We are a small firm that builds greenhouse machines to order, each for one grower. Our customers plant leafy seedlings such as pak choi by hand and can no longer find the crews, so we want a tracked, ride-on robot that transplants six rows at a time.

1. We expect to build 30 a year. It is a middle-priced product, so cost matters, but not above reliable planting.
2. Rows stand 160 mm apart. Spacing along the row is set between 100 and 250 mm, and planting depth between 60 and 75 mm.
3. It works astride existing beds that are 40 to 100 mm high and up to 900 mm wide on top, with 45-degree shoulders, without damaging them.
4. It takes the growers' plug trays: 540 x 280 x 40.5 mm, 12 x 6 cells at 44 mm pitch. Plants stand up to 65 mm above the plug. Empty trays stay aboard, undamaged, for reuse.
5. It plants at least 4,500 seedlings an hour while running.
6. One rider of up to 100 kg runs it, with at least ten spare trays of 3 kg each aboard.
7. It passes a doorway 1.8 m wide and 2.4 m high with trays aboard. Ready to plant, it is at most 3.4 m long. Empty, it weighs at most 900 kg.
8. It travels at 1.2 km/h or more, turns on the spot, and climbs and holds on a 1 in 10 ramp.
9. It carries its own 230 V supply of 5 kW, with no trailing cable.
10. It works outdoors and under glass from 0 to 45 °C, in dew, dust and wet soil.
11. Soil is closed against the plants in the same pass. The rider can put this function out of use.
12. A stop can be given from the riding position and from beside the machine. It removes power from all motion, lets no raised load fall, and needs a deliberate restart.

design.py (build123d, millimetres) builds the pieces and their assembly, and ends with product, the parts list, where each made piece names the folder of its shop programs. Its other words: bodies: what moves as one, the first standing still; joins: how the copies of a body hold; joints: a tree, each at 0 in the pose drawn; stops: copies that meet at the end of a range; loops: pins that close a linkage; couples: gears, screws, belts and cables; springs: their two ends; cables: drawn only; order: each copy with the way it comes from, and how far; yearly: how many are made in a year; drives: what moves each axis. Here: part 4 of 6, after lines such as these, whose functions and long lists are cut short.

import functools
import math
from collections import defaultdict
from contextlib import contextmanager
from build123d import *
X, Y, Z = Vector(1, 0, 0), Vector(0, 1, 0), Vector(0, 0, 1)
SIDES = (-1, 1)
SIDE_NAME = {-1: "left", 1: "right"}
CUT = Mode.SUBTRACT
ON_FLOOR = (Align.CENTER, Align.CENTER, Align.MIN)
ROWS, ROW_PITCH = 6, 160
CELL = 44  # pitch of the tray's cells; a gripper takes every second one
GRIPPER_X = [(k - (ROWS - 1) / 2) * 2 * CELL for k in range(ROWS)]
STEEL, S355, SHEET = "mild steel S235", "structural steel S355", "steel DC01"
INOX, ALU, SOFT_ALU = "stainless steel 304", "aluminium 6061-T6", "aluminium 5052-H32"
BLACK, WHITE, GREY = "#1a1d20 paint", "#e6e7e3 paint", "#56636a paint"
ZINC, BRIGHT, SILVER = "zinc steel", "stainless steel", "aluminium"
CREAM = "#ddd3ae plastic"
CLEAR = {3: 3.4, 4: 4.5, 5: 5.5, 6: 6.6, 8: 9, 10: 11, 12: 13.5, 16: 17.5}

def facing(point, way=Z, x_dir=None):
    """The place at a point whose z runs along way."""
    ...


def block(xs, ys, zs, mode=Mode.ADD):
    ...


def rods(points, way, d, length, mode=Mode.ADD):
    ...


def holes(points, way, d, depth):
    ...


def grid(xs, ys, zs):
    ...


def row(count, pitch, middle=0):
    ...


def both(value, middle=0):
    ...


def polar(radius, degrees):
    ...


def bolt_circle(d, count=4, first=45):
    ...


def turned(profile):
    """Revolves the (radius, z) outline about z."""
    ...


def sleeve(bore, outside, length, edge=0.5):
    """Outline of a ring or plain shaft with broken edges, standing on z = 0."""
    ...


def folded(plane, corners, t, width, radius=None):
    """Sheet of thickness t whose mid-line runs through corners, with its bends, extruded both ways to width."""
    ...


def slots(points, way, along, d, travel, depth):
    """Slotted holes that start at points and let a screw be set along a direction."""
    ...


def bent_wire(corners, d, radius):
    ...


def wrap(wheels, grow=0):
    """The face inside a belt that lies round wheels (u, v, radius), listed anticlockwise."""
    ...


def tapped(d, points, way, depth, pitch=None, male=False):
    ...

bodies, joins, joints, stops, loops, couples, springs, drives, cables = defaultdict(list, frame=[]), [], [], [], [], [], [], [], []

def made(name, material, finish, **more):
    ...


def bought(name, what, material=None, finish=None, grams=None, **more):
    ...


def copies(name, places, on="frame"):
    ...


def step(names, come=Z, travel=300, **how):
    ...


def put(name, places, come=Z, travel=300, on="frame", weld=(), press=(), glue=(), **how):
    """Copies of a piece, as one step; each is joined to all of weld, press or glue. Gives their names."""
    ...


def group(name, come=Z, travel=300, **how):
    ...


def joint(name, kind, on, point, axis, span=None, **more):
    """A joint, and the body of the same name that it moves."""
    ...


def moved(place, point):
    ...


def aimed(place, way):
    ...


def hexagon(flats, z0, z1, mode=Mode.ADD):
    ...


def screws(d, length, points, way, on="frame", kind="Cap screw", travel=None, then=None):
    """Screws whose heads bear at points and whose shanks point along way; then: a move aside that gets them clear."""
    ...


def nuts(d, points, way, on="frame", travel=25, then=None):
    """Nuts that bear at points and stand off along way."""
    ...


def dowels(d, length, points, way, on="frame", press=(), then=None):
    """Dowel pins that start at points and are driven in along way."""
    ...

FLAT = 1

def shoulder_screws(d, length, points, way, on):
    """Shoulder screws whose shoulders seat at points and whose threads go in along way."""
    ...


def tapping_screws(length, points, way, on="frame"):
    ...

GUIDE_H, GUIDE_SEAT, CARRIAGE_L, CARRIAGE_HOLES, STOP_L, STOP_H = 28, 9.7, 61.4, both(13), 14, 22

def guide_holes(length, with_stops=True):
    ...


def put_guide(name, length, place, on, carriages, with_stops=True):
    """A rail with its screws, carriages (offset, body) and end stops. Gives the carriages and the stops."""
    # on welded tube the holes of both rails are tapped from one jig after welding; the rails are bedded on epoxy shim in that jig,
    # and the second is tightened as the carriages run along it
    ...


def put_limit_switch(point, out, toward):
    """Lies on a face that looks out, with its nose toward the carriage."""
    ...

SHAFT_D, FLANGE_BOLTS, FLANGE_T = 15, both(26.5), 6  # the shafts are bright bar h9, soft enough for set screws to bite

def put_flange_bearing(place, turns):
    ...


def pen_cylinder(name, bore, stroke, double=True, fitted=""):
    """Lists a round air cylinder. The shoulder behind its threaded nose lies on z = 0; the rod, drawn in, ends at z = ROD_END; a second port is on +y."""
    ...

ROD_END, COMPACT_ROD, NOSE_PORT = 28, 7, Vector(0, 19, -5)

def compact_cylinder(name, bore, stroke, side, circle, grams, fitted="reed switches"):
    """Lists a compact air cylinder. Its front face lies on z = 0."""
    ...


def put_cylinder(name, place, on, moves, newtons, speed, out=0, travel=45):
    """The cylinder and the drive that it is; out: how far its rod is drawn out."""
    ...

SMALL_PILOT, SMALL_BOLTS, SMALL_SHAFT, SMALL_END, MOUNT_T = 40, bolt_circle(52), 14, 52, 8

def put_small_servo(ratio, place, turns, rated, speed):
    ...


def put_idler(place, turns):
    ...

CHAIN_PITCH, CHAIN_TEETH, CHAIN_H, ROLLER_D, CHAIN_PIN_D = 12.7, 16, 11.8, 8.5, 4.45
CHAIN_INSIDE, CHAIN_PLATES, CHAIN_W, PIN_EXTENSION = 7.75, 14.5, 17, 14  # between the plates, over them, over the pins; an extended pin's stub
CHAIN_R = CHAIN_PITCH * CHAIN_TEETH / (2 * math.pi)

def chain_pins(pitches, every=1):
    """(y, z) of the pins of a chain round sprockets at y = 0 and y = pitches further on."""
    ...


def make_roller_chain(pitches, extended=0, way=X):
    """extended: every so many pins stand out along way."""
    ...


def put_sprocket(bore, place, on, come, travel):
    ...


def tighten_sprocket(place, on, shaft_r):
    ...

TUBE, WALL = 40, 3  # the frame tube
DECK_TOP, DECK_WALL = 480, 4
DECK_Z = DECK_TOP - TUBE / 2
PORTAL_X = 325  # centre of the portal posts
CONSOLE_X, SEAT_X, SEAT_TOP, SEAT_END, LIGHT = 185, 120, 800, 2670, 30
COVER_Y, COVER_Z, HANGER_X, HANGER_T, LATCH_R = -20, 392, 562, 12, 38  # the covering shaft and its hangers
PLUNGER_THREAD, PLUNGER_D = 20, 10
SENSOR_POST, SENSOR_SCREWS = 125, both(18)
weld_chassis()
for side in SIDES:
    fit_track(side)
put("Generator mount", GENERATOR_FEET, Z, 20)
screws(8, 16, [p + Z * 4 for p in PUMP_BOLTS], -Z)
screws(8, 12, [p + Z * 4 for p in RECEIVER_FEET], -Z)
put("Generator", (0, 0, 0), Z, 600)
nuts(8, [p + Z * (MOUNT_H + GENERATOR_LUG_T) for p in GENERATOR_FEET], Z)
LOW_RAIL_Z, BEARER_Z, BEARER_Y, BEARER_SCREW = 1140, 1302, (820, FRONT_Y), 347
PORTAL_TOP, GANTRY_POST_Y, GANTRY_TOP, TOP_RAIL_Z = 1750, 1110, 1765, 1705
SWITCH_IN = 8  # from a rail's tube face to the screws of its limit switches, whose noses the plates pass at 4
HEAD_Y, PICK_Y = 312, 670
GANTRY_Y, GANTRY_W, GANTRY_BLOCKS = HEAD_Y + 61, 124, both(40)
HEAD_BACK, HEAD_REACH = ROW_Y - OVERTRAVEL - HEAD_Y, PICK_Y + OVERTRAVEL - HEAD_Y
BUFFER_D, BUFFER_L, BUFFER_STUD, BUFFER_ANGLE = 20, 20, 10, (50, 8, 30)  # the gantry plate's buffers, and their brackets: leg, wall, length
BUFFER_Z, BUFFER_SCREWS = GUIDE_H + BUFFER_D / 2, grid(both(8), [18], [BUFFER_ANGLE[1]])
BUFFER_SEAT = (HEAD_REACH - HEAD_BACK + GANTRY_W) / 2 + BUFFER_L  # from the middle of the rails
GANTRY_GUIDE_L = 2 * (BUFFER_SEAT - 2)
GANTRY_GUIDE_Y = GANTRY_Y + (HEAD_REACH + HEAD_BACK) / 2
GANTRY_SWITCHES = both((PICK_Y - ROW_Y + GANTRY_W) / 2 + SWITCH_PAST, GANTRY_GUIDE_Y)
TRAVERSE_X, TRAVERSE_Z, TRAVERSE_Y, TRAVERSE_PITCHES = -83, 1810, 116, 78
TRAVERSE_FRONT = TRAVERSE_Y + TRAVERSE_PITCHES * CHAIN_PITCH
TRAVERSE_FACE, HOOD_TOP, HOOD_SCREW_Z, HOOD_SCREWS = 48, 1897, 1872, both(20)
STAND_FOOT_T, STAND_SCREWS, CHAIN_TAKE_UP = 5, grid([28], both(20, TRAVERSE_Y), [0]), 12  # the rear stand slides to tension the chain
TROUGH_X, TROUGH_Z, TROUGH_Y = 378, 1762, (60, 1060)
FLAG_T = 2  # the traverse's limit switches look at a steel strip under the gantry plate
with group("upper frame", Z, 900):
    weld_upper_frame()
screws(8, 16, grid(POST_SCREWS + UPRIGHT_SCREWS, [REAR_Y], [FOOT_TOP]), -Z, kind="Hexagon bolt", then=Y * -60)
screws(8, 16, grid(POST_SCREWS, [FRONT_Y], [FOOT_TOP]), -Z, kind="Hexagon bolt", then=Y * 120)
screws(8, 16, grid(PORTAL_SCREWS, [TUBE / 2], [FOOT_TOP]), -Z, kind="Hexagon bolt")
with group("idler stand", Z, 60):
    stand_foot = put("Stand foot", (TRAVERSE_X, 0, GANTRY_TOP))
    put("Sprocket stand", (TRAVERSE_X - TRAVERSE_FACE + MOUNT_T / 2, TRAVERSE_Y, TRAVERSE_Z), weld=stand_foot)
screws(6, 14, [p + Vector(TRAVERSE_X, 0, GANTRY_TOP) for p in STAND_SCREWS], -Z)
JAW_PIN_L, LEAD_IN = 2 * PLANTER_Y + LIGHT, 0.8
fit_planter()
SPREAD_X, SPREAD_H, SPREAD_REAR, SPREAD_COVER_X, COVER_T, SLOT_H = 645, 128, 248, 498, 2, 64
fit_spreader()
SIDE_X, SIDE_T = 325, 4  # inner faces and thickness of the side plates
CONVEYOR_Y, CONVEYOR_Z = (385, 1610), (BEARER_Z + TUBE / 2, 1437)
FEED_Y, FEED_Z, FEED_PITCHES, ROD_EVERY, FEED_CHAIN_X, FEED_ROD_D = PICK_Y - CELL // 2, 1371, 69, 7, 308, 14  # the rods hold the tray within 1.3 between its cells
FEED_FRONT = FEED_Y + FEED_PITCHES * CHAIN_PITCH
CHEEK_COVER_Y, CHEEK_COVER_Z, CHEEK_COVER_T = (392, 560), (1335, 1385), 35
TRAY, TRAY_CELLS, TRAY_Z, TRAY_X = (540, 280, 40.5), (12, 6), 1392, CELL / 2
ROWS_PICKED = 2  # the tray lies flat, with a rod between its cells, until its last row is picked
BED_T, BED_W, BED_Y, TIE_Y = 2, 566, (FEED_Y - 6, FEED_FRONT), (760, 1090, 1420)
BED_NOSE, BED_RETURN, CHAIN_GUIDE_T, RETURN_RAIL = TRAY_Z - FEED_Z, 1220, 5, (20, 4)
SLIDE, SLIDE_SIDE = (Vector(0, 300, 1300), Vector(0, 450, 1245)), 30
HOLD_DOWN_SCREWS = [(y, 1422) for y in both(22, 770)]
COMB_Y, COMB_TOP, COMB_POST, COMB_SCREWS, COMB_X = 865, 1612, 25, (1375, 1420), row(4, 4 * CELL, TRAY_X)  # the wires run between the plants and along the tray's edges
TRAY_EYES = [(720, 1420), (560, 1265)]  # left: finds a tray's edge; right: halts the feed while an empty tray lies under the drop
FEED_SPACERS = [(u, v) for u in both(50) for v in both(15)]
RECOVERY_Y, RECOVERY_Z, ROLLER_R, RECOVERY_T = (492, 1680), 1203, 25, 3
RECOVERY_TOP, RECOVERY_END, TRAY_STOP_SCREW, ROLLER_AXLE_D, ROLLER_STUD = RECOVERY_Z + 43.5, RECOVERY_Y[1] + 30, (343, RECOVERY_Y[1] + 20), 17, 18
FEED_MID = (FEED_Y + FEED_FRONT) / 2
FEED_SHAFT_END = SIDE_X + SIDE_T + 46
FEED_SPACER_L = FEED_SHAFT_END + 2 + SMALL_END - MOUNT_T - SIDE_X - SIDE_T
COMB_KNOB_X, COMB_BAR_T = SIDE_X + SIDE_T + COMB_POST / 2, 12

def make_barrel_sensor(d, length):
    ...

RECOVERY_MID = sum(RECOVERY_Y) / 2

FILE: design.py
@bought("Recovery belt", "endless conveyor belt, PVC, 580 x 2533", "PVC", "#5d8a63 plastic", 2600)
def make_recovery_belt():
    wheels = [(y, RECOVERY_Z, ROLLER_R) for y in RECOVERY_Y]
    with BuildPart() as belt:
        with BuildSketch(Plane.YZ):
            add(wrap(wheels, 1.6))
            add(wrap(wheels, 0.01), mode=CUT)
        extrude(amount=290, both=True)
    return belt.part


def fit_recovery():
    shells, low = [], LOW_RAIL_Z + TUBE / 2
    with group("recovery unit", path=[(0, 0, 15), (0, 1300, 0)]):
        put("Recovery side", Location((0, RECOVERY_MID, 0), (0, 0, 180)))
        for name, body, y in zip(("Return roller", "Drum motor"), ("recovery idler", "tray recovery"), RECOVERY_Y):
            joint(body, "hinge", "frame", (0, y, RECOVERY_Z), -X)
            unit = copies(f"{name} axle", (0, y, RECOVERY_Z)) + copies(f"{name} shell", (0, y, RECOVERY_Z), body)
            step(unit, X, 30)
            shells += unit[1:]
        belt = put("Recovery belt", (0, 0, 0), X, 680)
        put("Recovery side", (0, RECOVERY_MID, 0), X, 30)
        for s in SIDES:
            nuts(12, grid([s * (SIDE_X + RECOVERY_T)], RECOVERY_Y, [RECOVERY_Z]), X * s)
    screws(6, 12, grid(both(BEARER_SCREW), BEARER_Y, [low + RECOVERY_T]), -Z, kind="Hexagon bolt")
    put("Tray stop", (0, 0, 0), Z, 20)
    screws(4, 12, grid(both(TRAY_STOP_SCREW[0]), TRAY_STOP_SCREW[1:], [RECOVERY_TOP + RECOVERY_T]), -Z, kind="Button screw")
    nuts(4, grid(both(TRAY_STOP_SCREW[0]), TRAY_STOP_SCREW[1:], [RECOVERY_TOP - RECOVERY_T]), -Z, travel=10, then=Y * 30)
    couples.append({"follows": "recovery idler", "drive": "tray recovery", "between": shells, "belt": belt[0]})
    drives.append({"joint": "tray recovery", "by": unit, "rated": 3, "peak": 6, "speed": 350})


def fit_conveyor():
    outer, sprockets = SIDE_X + SIDE_T, []
    with group("conveyor", path=[(0, 0, 90), (0, 1500, 0)]):
        plates = put("Left conveyor side", (0, 0, 0))
        ties = put("Conveyor tie", grid([0], TIE_Y, [TRAY_Z - BED_T - LIGHT / 2]), X, 30, weld=plates)
        slide = put("Tray guide", facing((SLIDE[0] + SLIDE[1]) / 2, X.cross(SLIDE[1] - SLIDE[0])), X, 30, weld=plates)
        plates += put("Conveyor side", (0, 0, 0), X, 30, weld=ties + slide)
        for s, plate in zip(SIDES, plates):
            spots = grid([s * SIDE_X], [COMB_Y], COMB_SCREWS) + [Vector(SIDE_X, FEED_Y + u, FEED_Z + v) for u, v in FEED_SPACERS if s > 0]
            put("Weld nut", [facing(p, X * -s) for p in spots], X * -s, 20, weld=[plate])
            put("Cheek cover", Location((s * outer, sum(CHEEK_COVER_Y) / 2, sum(CHEEK_COVER_Z) / 2), (0, 0, 90 - 90 * s)), X * s, 20, weld=[plate])
            put("Return rail", (s * (SIDE_X - RETURN_RAIL[0] / 2), FEED_MID, FEED_Z - CHAIN_R - CHAIN_H / 2 - 0.1), -Z, 60, weld=[plate])
        put("Chain guide", grid(both(FEED_CHAIN_X), [FEED_MID], [FEED_Z]), Z, 100, weld=ties)
        bed = put("Conveyor bed", (0, FEED_FRONT, FEED_Z), path=[(0, 240, 0), (0, 0, 120)], weld=ties)
        put("Tray key", (TRAY_X, sum(BED_Y) / 2, TRAY_Z), Z, 80, weld=bed)
        for body, y in (("conveyor idler", FEED_FRONT), ("tray feed", FEED_Y)):
            joint(body, "hinge", "frame", (0, y, FEED_Z), X)
            seats = [facing((s * FEED_CHAIN_X, y, FEED_Z), X * s, Z) for s in SIDES]
            sprockets += [put_sprocket(SHAFT_D, seat, body, Y if y > FEED_MID else -Y, 130) for seat in seats]
            shaft = put("Conveyor shaft", (0, y, FEED_Z), X, 740, body)
            for s in SIDES:
                put_flange_bearing(facing((s * outer, y, FEED_Z), X * s, Y * s), body)
                nuts(6, grid([s * SIDE_X], [y + u for u in FLANGE_BOLTS], [FEED_Z]), X * -s, travel=7, then=Z * -80)
            for seat in seats:
                tighten_sprocket(seat, body, SHAFT_D / 2)
        with group("rod chain", in_place="wound"):  # laid out flat, drawn round the sprockets and closed by connecting links
            chains = put("Left conveyor chain", (-FEED_CHAIN_X, FEED_Y, FEED_Z))
            put("Tray rod", [Vector(0, FEED_Y + y, FEED_Z + z) for y, z in chain_pins(FEED_PITCHES, ROD_EVERY)], X, 20)
            chains += put("Conveyor chain", (FEED_CHAIN_X, FEED_Y, FEED_Z), X, 20)
    screws(6, 12, grid(both(BEARER_SCREW), BEARER_Y, [CONVEYOR_Z[0] + SIDE_T]), -Z)
    coupling = put("Feed coupling", facing((FEED_SHAFT_END - 21, FEED_Y, FEED_Z), X), X, 40, "tray feed")
    face = Vector(outer + FEED_SPACER_L, FEED_Y, FEED_Z)
    put("Motor spacer", [facing((outer, FEED_Y + u, FEED_Z + v), X) for u, v in FEED_SPACERS], X, 30)
    with group("feed drive", X, 80):
        put("Feed motor plate", face)
        drives.append({"joint": "tray feed", **put_small_servo(10, facing(face + X * MOUNT_T, -X, Z), "tray feed", 12, 360)})
    screws(6, 110, [face + Vector(MOUNT_T, u, v) for u, v in FEED_SPACERS], -X)
    joins.extend([[coupling[0], shaft[0], "clamp"], [coupling[0], drives[-1]["by"][1], "clamp"]])
    couples.extend({"follows": "conveyor idler", "drive": "tray feed", "between": sprockets[k::2], "belt": chain} for k, chain in enumerate(chains))
    for s, eye in zip(SIDES, TRAY_EYES):
        put("Tray sensor", facing((s * (SIDE_X - 6), *eye), X * -s), X * s, 30)
        put("Sensor nut", facing((s * outer, *eye), X * s), X * s, 55)
        put("Sensor nut", facing((s * SIDE_X, *eye), X * -s), X * -s, 8)
    tray = put("Plug tray", (TRAY_X, PICK_Y + ((TRAY_CELLS[1] - 1) / 2 - ROWS_PICKED) * CELL, TRAY_Z), path=[(0, 0, 24), (0, 1100, 0)])
    joins.append([tray[0], bed[0], "rests"])
    for s in SIDES:
        put(f"{SIDE_NAME[s].capitalize()} hold-down", (0, 0, 0), Z, 40)
        tapping_screws(13, [(s * outer, *p) for p in HOLD_DOWN_SCREWS], X * -s)
    for s in SIDES:
        put("Comb post", Location((s * outer, COMB_Y, 0), (0, 0, 90 - 90 * s)), X * s, 30)
        screws(6, 35, grid([s * (outer + COMB_POST)], [COMB_Y], COMB_SCREWS), X * -s)
    with group("leaf comb", Z, 30):
        put("Comb bar", (0, COMB_Y, COMB_TOP))
        for x in COMB_X:
            put("Comb clamp", (x, COMB_Y, COMB_TOP), -Z, 30)
            put("Comb wire", (x, COMB_Y, COMB_TOP - 20), -Y, 30)
        screws(4, 8, grid([x + 9.5 for x in COMB_X], [COMB_Y], [COMB_TOP - 20]), -X, kind="Set screw")
        screws(5, 20, grid(COMB_X, [COMB_Y], [COMB_TOP + COMB_BAR_T]), -Z)
    put("Star knob", grid(both(COMB_KNOB_X), [COMB_Y], [COMB_TOP + COMB_BAR_T]), Z, 30)


fit_recovery()
fit_conveyor()


# ================================================================ gantry and picking head

GANTRY_Z, GANTRY_T = TOP_RAIL_Z + TUBE / 2 + GUIDE_H, 12
GANTRY_DECK = GANTRY_Z + GANTRY_T
GUIDE_ROD_X, GUIDE_ROD_D, GUIDE_ROD_TOP, BUSH_BOLTS = 175, 16, 1915, bolt_circle(38)
LIFT_X, HEAD_STROKE, LIFT_BOLTS = 40, 80, both(16.25)
LIFT_BEAM_X, LIFT_BEAM_T, LIFT_BEAM_Z = 200, 30, (1660, 1700)
SHIFT_Z, SHIFT_BLOCKS = sum(LIFT_BEAM_Z) / 2, both(2 * CELL)
SHIFT_GUIDE_L = 4 * CELL + CARRIAGE_L + CELL + 20
SHIFT_SEAT = GANTRY_Y - LIFT_BEAM_T / 2
FINGER_T, BODY_T, BODY_W, BODY_Z, BODY_SCREWS, EJECTOR_T = 3, 20, 50, (1637, 1653), both(18), 2
BODY_FRONT = HEAD_Y - FINGER_T / 2 - 0.5
BAR_T, BAR_X, BAR_Z = 8, 252, (1600, 1715)
BAR_FRONT = BODY_FRONT - BODY_T - EJECTOR_T
BAR_HOLE_Z, BAR_PAD, BAR_PAD_Z, BAR_SPACER_L = 1684, (76, 42, 4), 1678, 30
PAD_SCREWS, END_SCREWS = grid(both(26), [0], both(7, BAR_PAD_Z)), grid([x for s in SIDES for x in both(18, s * 218)], [0], both(16, BAR_HOLE_Z))
BAR_CARRIER_Y = (BAR_FRONT + BAR_SPACER_L, SHIFT_SEAT - GUIDE_H)  # the bar stands off its carrier, with the grippers' cylinders between them
# Each of a gripper's four needles runs in a thin sheath of the fixed ejector. Only these come down among the leaves, 14 clear of the stem, and the plant stands free between them, 75 high.
# A cylinder drives the needles along their own lines, 30 deep into the plug, while the yoke's pins run in the fingers' slots. Drawn back into the sheaths, 4 above the plug, they let it go.
FINGER_X, YOKE_PIN_X, YOKE_Z, GRIP_STROKE = 29, 14, (1588, 1600), 35  # fingers and yoke
FINGER_Z = sum(YOKE_Z) / 2
NEEDLE_D, NEEDLE_L, NEEDLE_LEAN, NEEDLE_GAP, NEEDLE_POINT = 2.5, 120, 10, 16, 0.9
NEEDLE_ROOT = Location((FINGER_X, 0, YOKE_Z[1]), (0, NEEDLE_LEAN, 0))
NEEDLE_TIP = round(moved(NEEDLE_ROOT, (0, 0, -NEEDLE_L)).Z)
NEEDLE_STROKE, FINGER_SLOT = GRIP_STROKE / math.cos(math.radians(NEEDLE_LEAN)), GRIP_STROKE * math.tan(math.radians(NEEDLE_LEAN))
HOLDER, EJECTOR_Z, SHEATH_D, SHEATH_BORE, SHEATH_L = (8, 28, 12), 1578, 5, 3, 66
EJECTOR_X = FINGER_X - (YOKE_Z[1] - EJECTOR_Z) * math.tan(math.radians(NEEDLE_LEAN))
SHIFT_AXIS, SHIFT_LUG_X = (SHIFT_SEAT - 16, 1650), ROD_END - LIFT_BEAM_X - MOUNT_T - 3
ANCHOR_BOLT_X, ANCHOR_SCREWS, MAST_Y, MAST_SCREWS = 22, both(14), GANTRY_Y + 48, (255, 285)
CABLE_CHAIN_Z, CABLE_CHAIN_LOOP, CABLE_CHAIN_H, CABLE_CHAIN_W = (TROUGH_Z + 12, 1843), 215, 22, 40
MAST_TOP = CABLE_CHAIN_Z[1] - CABLE_CHAIN_H / 2
HOOD_Y, HOOD_LOW = (0, 1170), 1851
FLAG_X, FLAG_SCREWS = (-307, -277), grid([-284], both(45), [0])


@made("Gantry plate", ALU, SILVER)
def make_gantry_plate():
    with BuildPart() as plate:
        with BuildSketch():
            RectangleRounded(2 * PORTAL_X + 38, GANTRY_W, 5)
            with Locations(*[(x, 0) for x in both(GUIDE_ROD_X)]):
                Circle(14.1, mode=CUT)
            with Locations((LIFT_X, 0)):
                Circle(10, mode=CUT)
            with Locations((110, 0), (-255, 0), (255, -10)):
                Circle(20, mode=CUT)
        extrude(amount=GANTRY_T)
        holes([(x + u, y + v, 0) for x in both(PORTAL_X) for y in GANTRY_BLOCKS for u in CARRIAGE_HOLES for v in CARRIAGE_HOLES], Z, CLEAR[4], GANTRY_T)
        holes([(x + u, v, 0) for x in both(GUIDE_ROD_X) for u, v in BUSH_BOLTS] + FLAG_SCREWS, Z, 4, GANTRY_T)
        holes(grid([LIFT_X + u for u in LIFT_BOLTS], LIFT_BOLTS, [0]), Z, CLEAR[6], GANTRY_T)
        holes(grid([TRAVERSE_X + ANCHOR_BOLT_X], ANCHOR_SCREWS, [0]) + grid(MAST_SCREWS, [MAST_Y - GANTRY_Y], [0]), Z, 5, GANTRY_T)
    return plate.part


@made("Switch flag", "galvanised steel DX51D", ZINC)
def make_switch_flag():
    with BuildPart() as flag:
        with BuildSketch():
            with Locations((sum(FLAG_X) / 2, 0)):
                RectangleRounded(FLAG_X[1] - FLAG_X[0], GANTRY_W, 3)
        extrude(amount=-FLAG_T)
        holes(FLAG_SCREWS, -Z, CLEAR[4], FLAG_T)
    return flag.part


@made("Buffer bracket", STEEL, BLACK)
def make_buffer_bracket():
    """A length of angle; its foot points away from the rail."""
    leg, wall, length = BUFFER_ANGLE
    with BuildPart() as bracket:
        with BuildSketch(Plane.YZ):
            Polygon((0, 0), (leg, 0), (leg, wall), (wall, wall), (wall, leg), (0, leg), align=None)
        extrude(amount=length / 2, both=True)
        holes(BUFFER_SCREWS, -Z, CLEAR[4], wall)
        holes([(0, 0, BUFFER_Z)], Y, 6, wall)
    return bracket.part


@bought("Traverse buffer", f"polyurethane buffer {BUFFER_D} x {BUFFER_L}, 80 Shore A, one stud M6 x {BUFFER_STUD} with locking patch", "rubber PU", "black rubber", 14,
        threads=tapped(6, [(0, 0, 0)], -Z, BUFFER_STUD, male=True))
def make_traverse_buffer():
    with BuildPart() as buffer:
        turned(sleeve(0, BUFFER_D, BUFFER_L))
        turned([(0, -BUFFER_STUD), (2.5, -BUFFER_STUD), (3, 0.5 - BUFFER_STUD), (3, 0), (0, 0)])
    return buffer.part


CHAIN_LOW = TRAVERSE_Z - CHAIN_R
ANCHOR_X, ANCHOR_L, ANCHOR_H, ANCHOR_SLOT, ANCHOR_LEDGE = (-16, 29), 44, 20, (CHAIN_W + 0.2, 6), (16, 8)  # the slot takes an ISO 606 08B-1 chain over its pins
ANCHOR_PINS = both(CHAIN_PITCH, -((GANTRY_Y - TRAVERSE_Y) % CHAIN_PITCH))
ANCHOR_TEETH = both(CHAIN_PITCH / 2, sum(ANCHOR_PINS) / 2)


@made("Chain anchor", ALU, SILVER)
def make_chain_anchor():
    """Two dowels stand between the rollers of the chain's lower run and take its pull; two set screws on its pins keep it in the slot."""
    with BuildPart() as anchor:
        block(ANCHOR_X, both(ANCHOR_L / 2), (0, ANCHOR_H))
        block(both(ANCHOR_SLOT[0] / 2), both(ANCHOR_L / 2), (ANCHOR_SLOT[1], ANCHOR_H), CUT)
        block((ANCHOR_LEDGE[0], ANCHOR_X[1]), both(ANCHOR_L / 2), (ANCHOR_LEDGE[1], ANCHOR_H), CUT)
        holes(grid([ANCHOR_BOLT_X], ANCHOR_SCREWS, [0]), Z, CLEAR[5], ANCHOR_LEDGE[1])
        holes(grid(ANCHOR_X[:1], ANCHOR_PINS, [CHAIN_LOW - GANTRY_DECK]), X, 5, -ANCHOR_X[0])
        holes(grid([0], ANCHOR_TEETH, [0]), Z, 4, ANCHOR_SLOT[1])
    return anchor.part


bought("Traverse chain", f"roller chain 08B-1, simplex, {2 * TRAVERSE_PITCHES + CHAIN_TEETH} pitches", "steel", "grey steel", 1500)(functools.partial(make_roller_chain, TRAVERSE_PITCHES))


@made("Gantry hood", SHEET, GREY)
def make_gantry_hood():
    x, top = TRAVERSE_FACE + COVER_T / 2, HOOD_TOP - COVER_T / 2
    with BuildPart() as hood:
        folded(Plane.XZ.offset(-sum(HOOD_Y) / 2 - COVER_T / 2), [(-x, HOOD_LOW), (-x, top), (x, top), (x, HOOD_LOW)], COVER_T, HOOD_Y[1] - HOOD_Y[0] - COVER_T)
        for s, y in zip(SIDES, (TRAVERSE_Y, TRAVERSE_FRONT)):
            slots(grid([s * TRAVERSE_FACE], [y + u for u in HOOD_SCREWS], [HOOD_SCREW_Z]), X * s, Y, CLEAR[5], CHAIN_TAKE_UP, COVER_T)
        slots(grid([-TRAVERSE_FACE], row(4, 32, HOOD_Y[1] - 70), [HOOD_SCREW_Z]), -X, Z, 8, 12, COVER_T)
    return hood.part


@made("Hood end", SHEET, GREY)
def make_hood_end():
    with BuildPart() as end:
        with BuildSketch(Plane.XZ):
            with Locations((0, (HOOD_TOP + PORTAL_TOP + 1) / 2)):
                RectangleRounded(2 * (TRAVERSE_FACE + COVER_T), HOOD_TOP - PORTAL_TOP - 1, 2 * COVER_T)
        extrude(amount=-COVER_T)
    return end.part


@bought("Ball bush", "linear ball bush 16 x 28 x 70, long, round flange", "bearing steel", "ground steel", 190)
def make_ball_bush():
    with BuildPart() as bush:
        turned([(8.02, 0), (24, 0), (24, 6), (14, 6), (14, 70), (8.02, 70)])
        holes([(u, v, 0) for u, v in BUSH_BOLTS], Z, CLEAR[4], 6)
    return bush.part


@bought("Guide rod", f"hardened and ground linear shaft 16 x {GUIDE_ROD_TOP - LIFT_BEAM_Z[1]}, one end tapped M8", "bearing steel", "chrome", 330, threads=tapped(8, [(0, 0, 0)], Z, 16))
def make_guide_rod():
    with BuildPart() as rod:
        turned(sleeve(0, GUIDE_ROD_D, GUIDE_ROD_TOP - LIFT_BEAM_Z[1], 1))
        holes([(0, 0, 0)], Z, 8, 16)
    return rod.part


compact_cylinder("Head cylinder", 32, HEAD_STROKE, 49.5, 2 * LIFT_BOLTS[1], 560, "reed switches and pilot check valve")
LIFT_LINK_L = GANTRY_DECK - COMPACT_ROD - LIFT_BEAM_Z[1]


@made("Lift link", STEEL, ZINC)
def make_lift_link():
    with BuildPart() as link:
        Cylinder(8, LIFT_LINK_L, align=ON_FLOOR)
        Hole(5)
    return link.part


SHIFT_BRACKET_SCREWS = both(11, SHIFT_Z)


@made("Lift beam", ALU, SILVER)
def make_lift_beam():
    with BuildPart() as beam:
        block(both(LIFT_BEAM_X), both(LIFT_BEAM_T / 2), LIFT_BEAM_Z)
        holes(grid([*both(GUIDE_ROD_X), LIFT_X], [0], LIFT_BEAM_Z[:1]), Z, CLEAR[8], LIFT_BEAM_Z[1] - LIFT_BEAM_Z[0])
        holes(grid([CELL / 2 + u for u in guide_holes(SHIFT_GUIDE_L, False)], [-LIFT_BEAM_T / 2], [SHIFT_Z]), Y, 4, 9)
        holes(grid([-LIFT_BEAM_X], [0], SHIFT_BRACKET_SCREWS), X, 5, 11)
    return beam.part


@made("Shift bracket", ALU, SILVER)
def make_shift_bracket():
    with BuildPart() as bracket:
        with BuildSketch(Plane.YZ) as outline:
            y, z = SHIFT_AXIS[0] - GANTRY_Y, SHIFT_AXIS[1]
            Polygon((15, LIFT_BEAM_Z[1]), (-15, LIFT_BEAM_Z[1]), (y - 13, z + 8), (y - 13, z - 13), (y + 13, z - 13), (15, LIFT_BEAM_Z[0]), align=None)
            fillet(outline.vertices(), 4)
        extrude(amount=-MOUNT_T)
        holes(grid([0], [0], SHIFT_BRACKET_SCREWS), -X, CLEAR[5], MOUNT_T)
        holes([(0, y, z)], -X, 10, MOUNT_T)
    return bracket.part


@made("Shift lug", ALU, SILVER)
def make_shift_lug():
    with BuildPart() as lug:
        block(both(6), (BAR_FRONT, SHIFT_AXIS[0] + 10), both(12.5))
        holes([(-6, SHIFT_AXIS[0], 0)], X, 5, 12)
        holes([(0, SHIFT_AXIS[0], 0)], Y, 4, 10)
        holes(grid([0], [BAR_FRONT], both(6.5)), Y, 4, 11)
        holes([(-6, SHIFT_SEAT - GUIDE_H - 2, BODY_Z[1] - NOSE_PORT.Z - SHIFT_AXIS[1])], X, 4.5, 12)  # for the grippers' air tube
    return lug.part


@made("Bar carrier", ALU, SILVER)
def make_bar_carrier():
    back, front = BAR_CARRIER_Y
    with BuildPart() as carrier:
        block(both(END_SCREWS[-1].X + 7), BAR_CARRIER_Y, (SHIFT_Z - 17, SHIFT_Z + 28))
        holes([(x + u, back, SHIFT_Z + v) for x in SHIFT_BLOCKS for u in CARRIAGE_HOLES for v in CARRIAGE_HOLES], Y, CLEAR[4], front - back)
        holes([p + Y * back for p in PAD_SCREWS + END_SCREWS], Y, 4, front - back)
    return carrier.part


@bought("Bar spacer", f"hexagon standoff M4 x {BAR_SPACER_L}, male and female", "stainless steel", BRIGHT, 10,
        threads=tapped(4, [(0, 0, 0)], -Z, 8, male=True) + tapped(4, [(0, 0, BAR_SPACER_L)], -Z, 10))
def make_bar_spacer():
    with BuildPart() as spacer:
        hexagon(7, 0, BAR_SPACER_L)
        rods([(0, 0, 0)], -Z, 4, 8)
        holes([(0, 0, BAR_SPACER_L)], -Z, 4, 10)
    return spacer.part


@made("Bar pad", INOX, BRIGHT)
def make_bar_pad():
    wide, high, thick = BAR_PAD
    with BuildPart() as pad:
        with BuildSketch(Plane.XZ):
            with Locations((0, BAR_PAD_Z)):
                RectangleRounded(wide, high, 4)
        extrude(amount=thick)
        holes(PAD_SCREWS, -Y, CLEAR[4], thick)
    return pad.part


@made("Gripper bar", ALU, SILVER)
def make_gripper_bar():
    with BuildPart() as bar:
        with BuildSketch(Plane.XZ) as outline:
            with Locations((0, sum(BAR_Z) / 2)):
                Rectangle(2 * BAR_X, BAR_Z[1] - BAR_Z[0])
            fillet(outline.vertices(), 15)
            with Locations(*[(x, BAR_HOLE_Z) for s in SIDES for x in row(3, 56, s * 114)]):
                Circle(17, mode=CUT)
            with Locations(*[(x, BAR_Z[0]) for x in row(ROWS - 1, 2 * CELL)]):
                RectangleRounded(26, 44, 4, mode=CUT)
        extrude(amount=BAR_T)
        holes([(x + u, 0, sum(BODY_Z) / 2) for x in GRIPPER_X for u in BODY_SCREWS] + PAD_SCREWS + END_SCREWS
              + grid([SHIFT_LUG_X], [0], both(6.5, SHIFT_AXIS[1])), -Y, CLEAR[4], BAR_T)
    return bar.part


CYLINDER_Y = BODY_FRONT - BODY_T / 2 - HEAD_Y  # gripper parts lie about the line of the needles


@made("Gripper body", ALU, SILVER)
def make_gripper_body():
    with BuildPart() as body:
        block(both(BODY_W / 2), both(BODY_T / 2, CYLINDER_Y), BODY_Z)
        holes([(0, CYLINDER_Y, BODY_Z[0])], Z, 10, BODY_Z[1] - BODY_Z[0])
        holes(grid(BODY_SCREWS, [CYLINDER_Y - BODY_T / 2], [sum(BODY_Z) / 2]), Y, 4, 12)
    return body.part


YOKE_FRONT = BODY_FRONT - HEAD_Y


@made("Gripper yoke", INOX, BRIGHT)
def make_gripper_yoke():
    with BuildPart() as yoke:
        block(both(YOKE_PIN_X + 6), (YOKE_FRONT - 18, YOKE_FRONT), YOKE_Z)
        holes([(0, CYLINDER_Y, YOKE_Z[0])], Z, 5, YOKE_Z[1] - YOKE_Z[0])
        holes(grid(both(YOKE_PIN_X), [YOKE_FRONT], [FINGER_Z]), -Y, 4, 9)
        holes([(0, CYLINDER_Y, FINGER_Z)], -Y, 4, 8)
    return yoke.part


@made("Plug ejector", INOX, BRIGHT)
def make_plug_ejector():
    """It hangs between the bar and the gripper's body; an arm on either side of the plant, above its leaves, carries two sheaths."""
    back, toe, arm = BAR_FRONT - HEAD_Y, NEEDLE_GAP / 2 + 6, 14
    with BuildPart() as ejector:
        for x in both(EJECTOR_X + 1):
            folded(Plane.YZ.offset(x), [(back + EJECTOR_T / 2, YOKE_Z[1] + 12), (back + EJECTOR_T / 2, EJECTOR_Z), (toe, EJECTOR_Z)], EJECTOR_T, arm)
        block(both(BODY_W / 2), (back, back + EJECTOR_T), (YOKE_Z[1], BODY_Z[1]))
        holes(grid(both(EJECTOR_X), both(NEEDLE_GAP / 2), [EJECTOR_Z - EJECTOR_T / 2]), Z, SHEATH_D + 0.5, EJECTOR_T)
        holes(grid(BODY_SCREWS, [back], [sum(BODY_Z) / 2]), Y, CLEAR[4], EJECTOR_T)
        holes(grid(both(FINGER_X - 1), [back], [FINGER_Z]), Y, 4, EJECTOR_T)  # for the key of the needles' set screws
    return ejector.part


@made("Needle sheath", INOX, BRIGHT)
def make_needle_sheath():
    with BuildPart() as sheath:
        Cylinder(SHEATH_D / 2, SHEATH_L, align=ON_FLOOR)
        Hole(SHEATH_BORE / 2)
    return sheath.part

@made("Gripper finger", INOX, BRIGHT)
def make_gripper_finger():
    """It reaches in from the needles' holder to the yoke's pin."""
    top, low = (moved(NEEDLE_ROOT, (-HOLDER[0] / 2, 0, -z)) - Vector(YOKE_PIN_X, 0, FINGER_Z) for z in (1, HOLDER[2]))
    with BuildPart() as finger:
        with BuildSketch(Plane.XZ):
            with Locations((-FINGER_SLOT, 0)):
                Circle(6)
            Polygon((-FINGER_SLOT, -6), (low.X, low.Z), (top.X, top.Z), (-FINGER_SLOT, 6), align=None)
            SlotCenterPoint((-FINGER_SLOT / 2, 0), (0, 0), 5.2, mode=CUT)
        extrude(amount=FINGER_T / 2, both=True)
    return finger.part


@made("Needle holder", INOX, BRIGHT)
def make_needle_holder():
    thick, long, high = HOLDER
    with BuildPart() as holder:
        block(both(thick / 2), both(long / 2), (-high, 0))
        holes(grid([0], both(NEEDLE_GAP / 2), [0]), -Z, NEEDLE_D + 0.1, high)
        for s in SIDES:
            holes([(0, s * long / 2, -high / 2)], Y * -s, 3, 9)
    return holder.part


@made("Needle", "stainless spring steel 301", BRIGHT)
def make_needle():
    with BuildPart() as needle:
        rods([(0, 0, 0)], -Z, NEEDLE_D, NEEDLE_L)
        chamfer(needle.edges().filter_by(GeomType.CIRCLE), NEEDLE_POINT)
    return needle.part


pen_cylinder("Gripper cylinder", 16, GRIP_STROKE)
pen_cylinder("Shift cylinder", 16, CELL, fitted=", with reed switches")


@made("Chain mast", SOFT_ALU, SILVER)
def make_chain_mast():
    t = 3
    with BuildPart() as mast:
        folded(Plane.XZ, [(MAST_SCREWS[0] - 10, GANTRY_DECK + t / 2), (306, GANTRY_DECK + t / 2), (306, MAST_TOP - t / 2), (TROUGH_X + 20, MAST_TOP - t / 2)], t, 26)
        holes(grid(MAST_SCREWS, [0], [GANTRY_DECK]), Z, CLEAR[5], t)
        holes(grid(both(10, TROUGH_X), [0], [MAST_TOP]), -Z, CLEAR[4], t)
    return mast.part


@bought("Cable chain", "cable chain 15 x 30, bend radius 35, with end brackets", "PA6-GF30", "#1d2024 plastic", 420)
def make_cable_chain():
    low, high = CABLE_CHAIN_Z
    radius, end, link = (high - low) / 2, MAST_Y + 200, 30
    runs = [(y, z, 0) for z, last in ((low, end), (high, MAST_Y - 14)) for y in range(CABLE_CHAIN_LOOP + link // 2, int(last), link)]
    bend = [(CABLE_CHAIN_LOOP + polar(radius, a)[0], low + radius + polar(radius, a)[1], a + 90) for a in (112.5, 157.5, 202.5, 247.5)]
    with BuildPart() as chain:
        with BuildSketch(Plane.YZ.offset(-CABLE_CHAIN_W / 2), Plane.YZ.offset(CABLE_CHAIN_W / 2 - 4)):
            for y, z, turn in runs + bend:
                with Locations((y, z)):
                    SlotCenterToCenter(link - 12, CABLE_CHAIN_H, turn)
        extrude(amount=4)
        for s in SIDES:
            rods([(s * CABLE_CHAIN_W / 2, y, z) for y, z, _ in runs + bend], X * s, 7, 0.8)  # link pins
        for y, z, turn in runs + bend:
            with Locations(Location((0, y, z), (turn, 0, 0))):
                with Locations((0, 0, 9.5), (0, 0, -9.5)):
                    Box(CABLE_CHAIN_W - 2, 14, 2.6)
        block(both(CABLE_CHAIN_W / 2 - 1), (MAST_Y - 40, MAST_Y + 12), (MAST_TOP, MAST_TOP + 3))
        holes(grid(both(10), [MAST_Y], [MAST_TOP]), Z, CLEAR[4], 3)
    return chain.part


def fit_gripper(k, x):
    here, rod = Vector(x, HEAD_Y, 0), f"gripper {k + 1}"
    joint(rod, "slide", "head shift", here + Vector(0, CYLINDER_Y, BODY_Z[1]), Z, [0, GRIP_STROKE])
    fingers = [(s, f"{SIDE_NAME[s]} finger {k + 1}", Location(here, (0, 0, 90 - 90 * s))) for s in SIDES]
    with group(f"ejector {k + 1}", Y, 50):
        ejector = put("Plug ejector", here, on="head shift")
        for s, finger, place in fingers:
            root = place * NEEDLE_ROOT
            put("Needle sheath", [root * Pos(0, v, NEEDLE_STROKE - NEEDLE_L) for v in both(NEEDLE_GAP / 2)], aimed(root, -Z), 20, "head shift", weld=ejector)
    with group(rod, Y, 90):
        put("Gripper body", here, on="head shift")
        put_cylinder("Gripper cylinder", facing(here + Vector(0, CYLINDER_Y, BODY_Z[1]), -Z, -X), "head shift", rod, 35, 150, GRIP_STROKE)
        put("Gripper yoke", here, -Z, 20, rod)
        screws(4, 4, [here + Vector(0, CYLINDER_Y - 6.5, FINGER_Z)], Y, rod, "Set screw")
        for s, finger, place in fingers:
            root, pin = place * NEEDLE_ROOT, place * Pos(YOKE_PIN_X, 0, FINGER_Z)
            joint(finger, "slide", "head shift", moved(root, (0, 0, -NEEDLE_L / 2)), aimed(root, Z), [0, NEEDLE_STROKE])
            loops.append({"between": [finger, rod], "type": "slot", "at": tuple(pin.position), "axis": (0, 1, 0), "along": (1, 0, 0)})
            with group(finger, Y, 30):
                plate = put("Gripper finger", pin, on=finger)
                put("Needle holder", root, X * s, 10, finger, weld=plate)
        shoulder_screws(5, 4, [(x + u, BODY_FRONT, FINGER_Z) for u in both(YOKE_PIN_X)], -Y, rod)
    screws(4, 20, [(x + u, BAR_FRONT - BAR_T, sum(BODY_Z) / 2) for u in BODY_SCREWS], Y, "head shift")
    for s, finger, place in fingers:
        root = place * NEEDLE_ROOT
        put("Needle", [root * Pos(0, v, 0) for v in both(NEEDLE_GAP / 2)], aimed(root, -Z), 100, finger)
        for v in SIDES:
            screws(3, 4, [moved(root, (0, v * ((NEEDLE_GAP + NEEDLE_D) / 2 + 4), -HOLDER[2] / 2))], aimed(root, Y) * -v, finger, "Set screw")


def fit_gantry():
    traverse, lift, shift = "head traverse", "head lift", "head shift"
    joint(traverse, "slide", "frame", (PORTAL_X, GANTRY_Y, GANTRY_Z), Y, [HEAD_BACK, HEAD_REACH])
    joint(lift, "slide", traverse, (LIFT_X, GANTRY_Y, GANTRY_DECK), -Z, [0, HEAD_STROKE])
    joint(shift, "slide", lift, (0, SHIFT_SEAT - GUIDE_H, SHIFT_Z), X, [0, CELL])
    for s in SIDES:
        middle = Vector(s * PORTAL_X, GANTRY_GUIDE_Y, TOP_RAIL_Z + TUBE / 2)
        put_guide("Gantry rail", GANTRY_GUIDE_L, facing(middle, Z, Y), "frame", [(GANTRY_Y + v - GANTRY_GUIDE_Y, traverse) for v in GANTRY_BLOCKS], False)
        ends = [Location(middle, (0, 0, turn)) * Pos(0, BUFFER_SEAT, 0) for turn in (180, 0)]
        put("Buffer bracket", ends, Z, 40)
        screws(4, 16, [moved(end, p) for end in ends for p in BUFFER_SCREWS], -Z)
        buffers = [put("Traverse buffer", end * facing(Z * BUFFER_Z, -Y), aimed(end, -Y), BUFFER_STUD + 5)[0] for end in ends]
    stops.extend({"joint": traverse, "at": end, "between": ["Gantry plate-1", buffer]} for end, buffer in zip((HEAD_BACK, HEAD_REACH), buffers))
    for y in GANTRY_SWITCHES:  # they are free at work, and brake the servo if it runs past the tubes or the pick line
        put_limit_switch((TUBE / 2 - PORTAL_X, y, TOP_RAIL_Z + TUBE / 2 - SWITCH_IN - FLAG_T), X, Z)  # on the left, as the gripper bar shifts to the right
    with group("picking head", Z, 450):
        put("Gantry plate", (0, GANTRY_Y, GANTRY_Z), on=traverse)
        put("Switch flag", (0, GANTRY_Y, GANTRY_Z), -Z, 20, traverse)
        screws(4, 10, [p + Vector(0, GANTRY_Y, GANTRY_Z - FLAG_T) for p in FLAG_SCREWS], Z, traverse, "Button screw")
        put("Ball bush", grid(both(GUIDE_ROD_X), [GANTRY_Y], [GANTRY_DECK]), Z, 20, traverse)
        screws(4, 16, [(x + u, GANTRY_Y + v, GANTRY_DECK + 6) for x in both(GUIDE_ROD_X) for u, v in BUSH_BOLTS], -Z, traverse)
        put_cylinder("Head cylinder", facing((LIFT_X, GANTRY_Y, GANTRY_DECK), -Z, -X), traverse, lift, 275, 250)
        screws(6, 20, grid([LIFT_X + u for u in LIFT_BOLTS], [GANTRY_Y + v for v in LIFT_BOLTS], [GANTRY_Z]), Z, traverse)
        anchor = put("Chain anchor", (TRAVERSE_X, GANTRY_Y, GANTRY_DECK), Z, 20, traverse)
        dowels(4, 16, grid([TRAVERSE_X], [GANTRY_Y + v for v in ANCHOR_TEETH], [GANTRY_DECK + 16]), -Z, traverse, anchor)
        screws(5, 20, grid([TRAVERSE_X + ANCHOR_BOLT_X], [GANTRY_Y + v for v in ANCHOR_SCREWS], [GANTRY_DECK + ANCHOR_LEDGE[1]]), -Z, traverse)
        put("Guide rod", grid(both(GUIDE_ROD_X), [GANTRY_Y], [LIFT_BEAM_Z[1]]), Z, 150, lift)
        put("Lift link", (LIFT_X, GANTRY_Y, LIFT_BEAM_Z[1]), -Z, 20, lift)
        put("Lift beam", (0, GANTRY_Y, 0), -Z, 20, lift)
        screws(8, 50, grid(both(GUIDE_ROD_X), [GANTRY_Y], LIFT_BEAM_Z[:1]), Z, lift)
        screws(8, 110, [(LIFT_X, GANTRY_Y, LIFT_BEAM_Z[0])], Z, lift)
        put_guide("Shift rail", SHIFT_GUIDE_L, facing((CELL / 2, SHIFT_SEAT, SHIFT_Z), -Y, X), lift, [(x - CELL / 2, shift) for x in SHIFT_BLOCKS], False)
        put("Bar carrier", (0, 0, 0), -Y, 20, shift)
        screws(4, 16, [(x + u, BAR_CARRIER_Y[0], SHIFT_Z + v) for x in SHIFT_BLOCKS for u in CARRIAGE_HOLES for v in CARRIAGE_HOLES], Y, shift)
        put("Bar spacer", [facing(p + Y * BAR_CARRIER_Y[0], -Y, Z) for p in PAD_SCREWS + END_SCREWS], -Y, 20, shift)
        with group("gripper row", -Y, 80):
            put("Gripper bar", (0, BAR_FRONT, 0), on=shift)
            put("Shift lug", (SHIFT_LUG_X, 0, SHIFT_AXIS[1]), Y, 20, shift)
            screws(4, 16, grid([SHIFT_LUG_X], [BAR_FRONT - BAR_T], both(6.5, SHIFT_AXIS[1])), Y, shift)
            for k, x in enumerate(GRIPPER_X):
                fit_gripper(k, x)
        screws(4, 16, [p + Y * (BAR_FRONT - BAR_T) for p in END_SCREWS], Y, shift)
        put("Bar pad", (0, BAR_FRONT - BAR_T, 0), -Y, 20, shift)
        screws(4, 20, [p + Y * (BAR_FRONT - BAR_T - BAR_PAD[2]) for p in PAD_SCREWS], Y, shift)
        put("Shift bracket", (-LIFT_BEAM_X, GANTRY_Y, 0), -X, 90, lift)
        screws(5, 16, grid([-LIFT_BEAM_X - MOUNT_T], [GANTRY_Y], SHIFT_BRACKET_SCREWS), X, lift)
    put_cylinder("Shift cylinder", facing((-LIFT_BEAM_X - MOUNT_T, *SHIFT_AXIS), X), lift, shift, 70, 200)
    screws(4, 8, [(SHIFT_LUG_X, SHIFT_AXIS[0] + 10.5, SHIFT_AXIS[1])], -Y, shift, "Set screw")
    screws(4, 16, [(x + u, GANTRY_Y + y + v, GANTRY_DECK) for x in both(PORTAL_X) for y in GANTRY_BLOCKS for u in CARRIAGE_HOLES for v in CARRIAGE_HOLES], -Z, traverse)
    put("Chain mast", (0, MAST_Y, 0), Z, 60, traverse)
    screws(5, 14, grid(MAST_SCREWS, [MAST_Y], [GANTRY_DECK + 3]), -Z, traverse)
    put("Cable chain", (TROUGH_X, 0, 0), in_place="wound", on=traverse)  # it is laid in link by link, and its lower end is fixed in the trough
    screws(4, 10, grid(both(10, TROUGH_X), [MAST_Y], [MAST_TOP + 3]), -Z, traverse, "Button screw")
    nuts(4, grid(both(10, TROUGH_X), [MAST_Y], [MAST_TOP - 3]), -Z, traverse, 12)
    wheels = []
    for s, body, y in ((1, "traverse sprocket", TRAVERSE_FRONT), (-1, "traverse idler", TRAVERSE_Y)):
        joint(body, "hinge", "frame", (TRAVERSE_X, y, TRAVERSE_Z), X)
        face = facing((TRAVERSE_X + s * TRAVERSE_FACE, y, TRAVERSE_Z), X * -s, Z)
        if s > 0:
            motor = put_small_servo(5, face, body, 170, 1000)
        else:
            put_idler(face, body)
        wheels.append(put_sprocket(SMALL_SHAFT, face * Pos(0, 0, TRAVERSE_FACE), body, X * -s, 40))
        tighten_sprocket(face * Pos(0, 0, TRAVERSE_FACE), body, SMALL_SHAFT / 2 - FLAT * (s > 0))
    chain = put("Traverse chain", (TRAVERSE_X, TRAVERSE_Y, TRAVERSE_Z), in_place="wound")
    screws(5, 8, grid([TRAVERSE_X - CHAIN_W / 2 - 8], [GANTRY_Y + v for v in ANCHOR_PINS], [CHAIN_LOW]), X, traverse, "Set screw")
    drives.append({"joint": traverse, **motor})
    couples.append({"follows": "traverse sprocket", "drive": traverse, "ratio": math.degrees(1 / CHAIN_R), "between": [wheels[0], anchor[0]]})
    couples.append({"follows": "traverse idler", "drive": "traverse sprocket", "between": wheels[::-1], "belt": chain[0]})
    with group("gantry hood", Z, 160):
        hood = put("Gantry hood", (TRAVERSE_X, 0, 0))
        put("Hood end", (TRAVERSE_X, HOOD_Y[0], 0), -Y, 20, weld=hood)
    for s, y in zip(SIDES, (TRAVERSE_Y, TRAVERSE_FRONT)):
        screws(5, 10, grid([TRAVERSE_X + s * (TRAVERSE_FACE + COVER_T)], [y + u for u in HOOD_SCREWS], [HOOD_SCREW_Z]), X * -s, kind="Button screw")


fit_gantry()


# ================================================================ covering unit

ARM_X, ARM_LEAN, ARM_L, ARM_D, ARM_HUB_D, ARM_HUB_L = row(ROWS + 1, ROW_PITCH), 11, 330, 14, 26, 18
BOW_X, BOW_TOP = 72, 258  # the middle arm straddles the sensor bracket
COVER_SWING, ARM_GIVE = 150, 40  # lowered, the discs hang 30 over the tracks' floor and give way up to 170, 70 over the highest bed
DISC_D, DISC_T, DISC_TOE, HEAD_REACH_X, AXLE_HEAD_T = 104, 22, 12, 21, 20
COLLAR_T, ANCHOR, ARM_PIN_Z, SPRING_X, SPRING_D = 10, (-32, 14), 200, 28, 16
SPRING_WIRE, ANCHOR_D, ANCHOR_END = 2.5, 8, 6  # the loops lie in the necks of their pins, so far from the end
STOP_PINS = [(-(ARM_D + 6) / 2, 24), tuple(Vector((ARM_D + 6) / 2, 24).rotate(Axis.Z, -ARM_GIVE))[:2]]
COVER_SHAFT_X = HANGER_X + HANGER_T / 2 + 22
SECTOR_X = HANGER_X - HANGER_T / 2 - 3 - COLLAR_T  # latch and plunger
SPRING_L = math.hypot(ANCHOR[0], ARM_PIN_Z - ANCHOR[1])
COLLAR_X, COLLAR_PIN, ARM_WAY = ARM_HUB_L / 2 + 0.2, 4, Vector(0, *polar(1, 90 + ARM_LEAN))  # a spring pin, which can be punched through, clocks each arm's collar
COLLAR_R, PIN_SLANT = 14, 70  # the pin comes out between the two stops
PIN_WAY = Vector(0, *polar(1, PIN_SLANT + ARM_LEAN))
LEG_X = [x + u for x in ARM_X for u in (both(BOW_X) if x == 0 else (0,))]


@made("Covering shaft", S355, ZINC)
def make_covering_shaft():
    with BuildPart() as shaft:
        rods([(-COVER_SHAFT_X, 0, 0)], X, SHAFT_D, 2 * COVER_SHAFT_X)
        chamfer(shaft.edges().filter_by(GeomType.CIRCLE), LEAD_IN)
        holes([X * (x + COLLAR_X + COLLAR_T / 2) - PIN_WAY * SHAFT_D for x in LEG_X], PIN_WAY, COLLAR_PIN, 2 * SHAFT_D)
    return shaft.part


ARM_HUB_PROFILE = sleeve(SHAFT_D + 0.3, ARM_HUB_D, ARM_HUB_L)


@made("Arm hub", S355, ZINC)
def make_arm_hub():
    with BuildPart() as hub:
        turned(ARM_HUB_PROFILE)
    return hub.part


# the axles lean toward the shaft: lowered, the two discs beside a row stand wide in front and close in behind and below, by 4 and 11 degrees a side
DISC_AXES = [Vector(s * polar(1, DISC_TOE)[0], 0, -polar(1, DISC_TOE)[1]) for s in SIDES]
AXLE_FACE = [DISC_AXES[1] * HEAD_REACH_X + DISC_AXES[1].cross(Y) * v for v in (-10, 14)]
ARM_TOP = ARM_L + AXLE_FACE[0].Z


@made("Covering arm", STEEL, ZINC)
def make_covering_arm():
    with BuildPart() as arm:
        rods([(0, 0, ARM_HUB_D / 2)], Z, ARM_D, ARM_TOP - ARM_HUB_D / 2)
        holes([(-ARM_D / 2, 0, ARM_PIN_Z)], X, ANCHOR_D, ARM_D)
    return arm.part


BOW = [(-BOW_X, 0, ARM_HUB_D / 2), (-BOW_X, 0, BOW_TOP), (BOW_X, 0, BOW_TOP), (BOW_X, 0, ARM_HUB_D / 2)]
BOW_R = 35


@made("Covering bow", STEEL, ZINC)
def make_covering_bow():
    with BuildPart() as bow:
        bent_wire(BOW, ARM_D, BOW_R)
        holes([(-BOW_X - ARM_D, 0, ARM_PIN_Z)], X, ANCHOR_D, 2 * (BOW_X + ARM_D))
    return bow.part


@made("Bow stem", STEEL, ZINC)
def make_bow_stem():
    with BuildPart() as stem:
        rods([(0, 0, BOW_TOP + ARM_D / 2)], Z, ARM_D, ARM_TOP - BOW_TOP - ARM_D / 2)
    return stem.part


@made("Axle head", STEEL, ZINC)
def make_axle_head():
    with BuildPart() as head:
        with BuildSketch(Plane.XZ):
            Polygon(*[(p.X, p.Z) for p in AXLE_FACE], *[(-p.X, p.Z) for p in reversed(AXLE_FACE)], align=None)
        extrude(amount=AXLE_HEAD_T / 2, both=True)
        for way in DISC_AXES:
            holes([way * HEAD_REACH_X], -way, 8, 16)
    return head.part


DISC_PROFILE = [(5.15, 0), (13, 0), (15, 2), (DISC_D / 2 - 6, 2), (DISC_D / 2, 7), (DISC_D / 2, DISC_T - 3), (DISC_D / 2 - 7, DISC_T + 3), (11, DISC_T + 3), (11, DISC_T - 2.4), (5.15, DISC_T - 2.4)]


@made("Covering disc", "PA6", CREAM)
def make_covering_disc():
    with BuildPart() as disc:
        turned(DISC_PROFILE)
    return disc.part


CAP_L = 17
CAP_PROFILE = sleeve(CLEAR[8], 30, CAP_L, 1)


@made("Axle cap", "PA6", CREAM)
def make_axle_cap():
    with BuildPart() as cap:
        turned(CAP_PROFILE)
    return cap.part


@made("Arm collar", STEEL, ZINC)
def make_arm_collar():
    with BuildPart() as collar:
        with BuildSketch(Plane.YZ):
            add(wrap([(0, 0, COLLAR_R), (*STOP_PINS[1], 8), (*STOP_PINS[0], 8), (*ANCHOR, 10)]))
            SlotCenterPoint(polar(40, PIN_SLANT), polar(COLLAR_R + 6, PIN_SLANT), 12, mode=CUT)
        extrude(amount=COLLAR_T)
        holes([(0, 0, 0)], X, SHAFT_D + 0.03, COLLAR_T)
        holes([(0, *p) for p in STOP_PINS], X, 6, COLLAR_T)
        holes([(0, *ANCHOR)], X, ANCHOR_D, COLLAR_T)
        holes([(COLLAR_T / 2, *polar(-2 * COLLAR_R, PIN_SLANT))], Vector(0, *polar(1, PIN_SLANT)), COLLAR_PIN, 4 * COLLAR_R)
    return collar.part


@bought("Collar pin", f"slotted spring pin ISO 8752 {COLLAR_PIN} x {2 * COLLAR_R}", "spring steel", "blackened steel", 1.7)
def make_collar_pin():
    with BuildPart() as pin:
        turned(sleeve(COLLAR_PIN - 1.6, COLLAR_PIN, 2 * COLLAR_R, 0.3))
        block((0, COLLAR_PIN), both(0.2), (0, 2 * COLLAR_R), CUT)
    return pin.part


def make_spring_anchor(length):
    """Its neck lies on z = 0, and its shank toward -z."""
    with BuildPart() as pin:
        turned([(r, z + ANCHOR_END - length) for r, z in sleeve(0, ANCHOR_D, length)])
        with BuildSketch(Plane.XZ):
            with Locations((ANCHOR_D / 2 - 1, 0)):
                Rectangle(2, SPRING_WIRE + 0.5, align=(Align.MIN, Align.CENTER))
        revolve(axis=Axis.Z, mode=CUT)
    return pin.part


for name, length in (("Arm anchor", 40), ("Collar anchor", 25)):
    bought(name, f"grooved pin with neck for a spring, DIN 1469 {ANCHOR_D} x {length}", "steel", ZINC, round(0.38 * length))(functools.partial(make_spring_anchor, length))


@bought("Shaft collar", "adjusting ring DIN 705 A 15", "steel", ZINC, 25, threads=tapped(6, [(6, 0, -12.5)], Z, 5))
def make_shaft_collar():
    with BuildPart() as collar:
        rods([(0, 0, 0)], X, 25, 12)
        holes([(0, 0, 0)], X, SHAFT_D + 0.02, 12)
        holes([(6, 0, 0)], -Z, 6, 13)
    return collar.part


@bought("Arm spring", "extension spring 2.5 x 16, free length 150 in the loops, 3.2 N/mm, initial tension 30 N", "spring steel", "#55575a steel", 85)
def make_arm_spring():
    with BuildPart() as spring:
        with Locations((0, 0, 10)):
            Cylinder(SPRING_D / 2, SPRING_L - 20, align=ON_FLOOR)
            Cylinder(SPRING_D / 2 - SPRING_WIRE, SPRING_L - 20, align=ON_FLOOR, mode=CUT)
        with BuildSketch(Plane.YZ):
            for z, way in ((0, 1), (SPRING_L, -1)):
                with Locations((0, z + way * 7.4)):
                    SlotOverall(20.8 + 2 * SPRING_WIRE, SPRING_D - 0.6, 90)
                    SlotOverall(20.8, SPRING_D - 0.6 - 2 * SPRING_WIRE, 90, mode=CUT)
        extrude(amount=SPRING_WIRE / 2, both=True)
    return spring.part


@made("Latch sector", S355, ZINC)
def make_latch_sector():
    """It is welded on the shaft. The springs give 58 N m at most: 33 MPa in the weld, and 1.5 kN on the plunger, which bend it to 110 MPa."""
    # the discs are lowered and raised off the bed, where they hang free; over a bed, a 1/2 inch bar in the square hole eases the plunger
    notches = [polar(LATCH_R, -90 - swing) for swing in (0, COVER_SWING)]
    with BuildPart() as sector:
        with BuildSketch(Plane.YZ):
            Circle(LATCH_R + 12)
            Polygon((0, 0), *[polar(200, -70 - k * (COVER_SWING + 40) / 3) for k in range(4)], align=None, mode=Mode.INTERSECT)
            Circle(18)
            Circle(SHAFT_D / 2 + 0.1, mode=CUT)
            with Locations(polar(32, -90 - COVER_SWING / 2)):
                Rectangle(13, 13, rotation=-COVER_SWING / 2, mode=CUT)
        extrude(amount=COLLAR_T)
        holes([(0, *p) for p in notches], X, PLUNGER_D + 0.2, COLLAR_T)
    return sector.part


PLUNGER, PLUNGER_LIFT = f"index plunger M{PLUNGER_THREAD} x 1.5, hardened pin {PLUNGER_D}, spring-loaded, with knob", 10


@bought("Plunger body", PLUNGER, "steel", "blackened steel", 75, threads=tapped(PLUNGER_THREAD, [(0, 0, 0)], Z, HANGER_T, 1.5, True))
def make_plunger_body():
    with BuildPart() as body:
        rods([(0, 0, 0)], Z, PLUNGER_THREAD, HANGER_T)
        hexagon(22, -24, 0)
        Hole(PLUNGER_D / 2 + 0.02)
    return body.part


@bought("Plunger pin", PLUNGER, "steel", "black plastic", 45)
def make_plunger_pin():
    r = PLUNGER_D / 2
    with BuildPart() as pin:
        turned([(0, -44), (11, -44), (15.5, -40), (15.5, -35), (9, -30), (9, -24), (r, -24), (r, 22), (r - 0.8, 23), (0, 23)])
    return pin.part


SENSOR_OUT, SENSOR_LOW, BRACKET_T, BRACKET_W = -92, 352, 3, 64


@made("Sensor bracket", "galvanised steel DX51D", ZINC)
def make_sensor_bracket():
    t, top = BRACKET_T, DECK_TOP - 4
    with BuildPart() as bracket:
        folded(Plane.YZ, [(-t / 2, DECK_Z - 14), (-t / 2, top + 8), (SENSOR_OUT, top + 8), (SENSOR_OUT, SENSOR_LOW), (SENSOR_OUT + 42, SENSOR_LOW)], t, BRACKET_W)
        holes(grid(SENSOR_SCREWS, [0], [DECK_Z]), -Y, CLEAR[6], t)
        with BuildSketch(*[Plane((x, SENSOR_OUT, DECK_Z - 30), X, -Y) for x in SENSOR_SCREWS]):
            SlotOverall(80, 12, 90)
        extrude(amount=t, both=True, mode=CUT)
        holes([(0, SENSOR_OUT + 24, SENSOR_LOW - t)], Z, 12, 2 * t)
    return bracket.part


bought("Bed sensor", "ultrasonic distance sensor M12, 30 to 400 mm, 24 V, 0 to 10 V", "brass", "nickel", 25, threads=tapped(12, [(0, 0, 0)], -Z, 40, 1, True))(functools.partial(make_barrel_sensor, 12, 50))
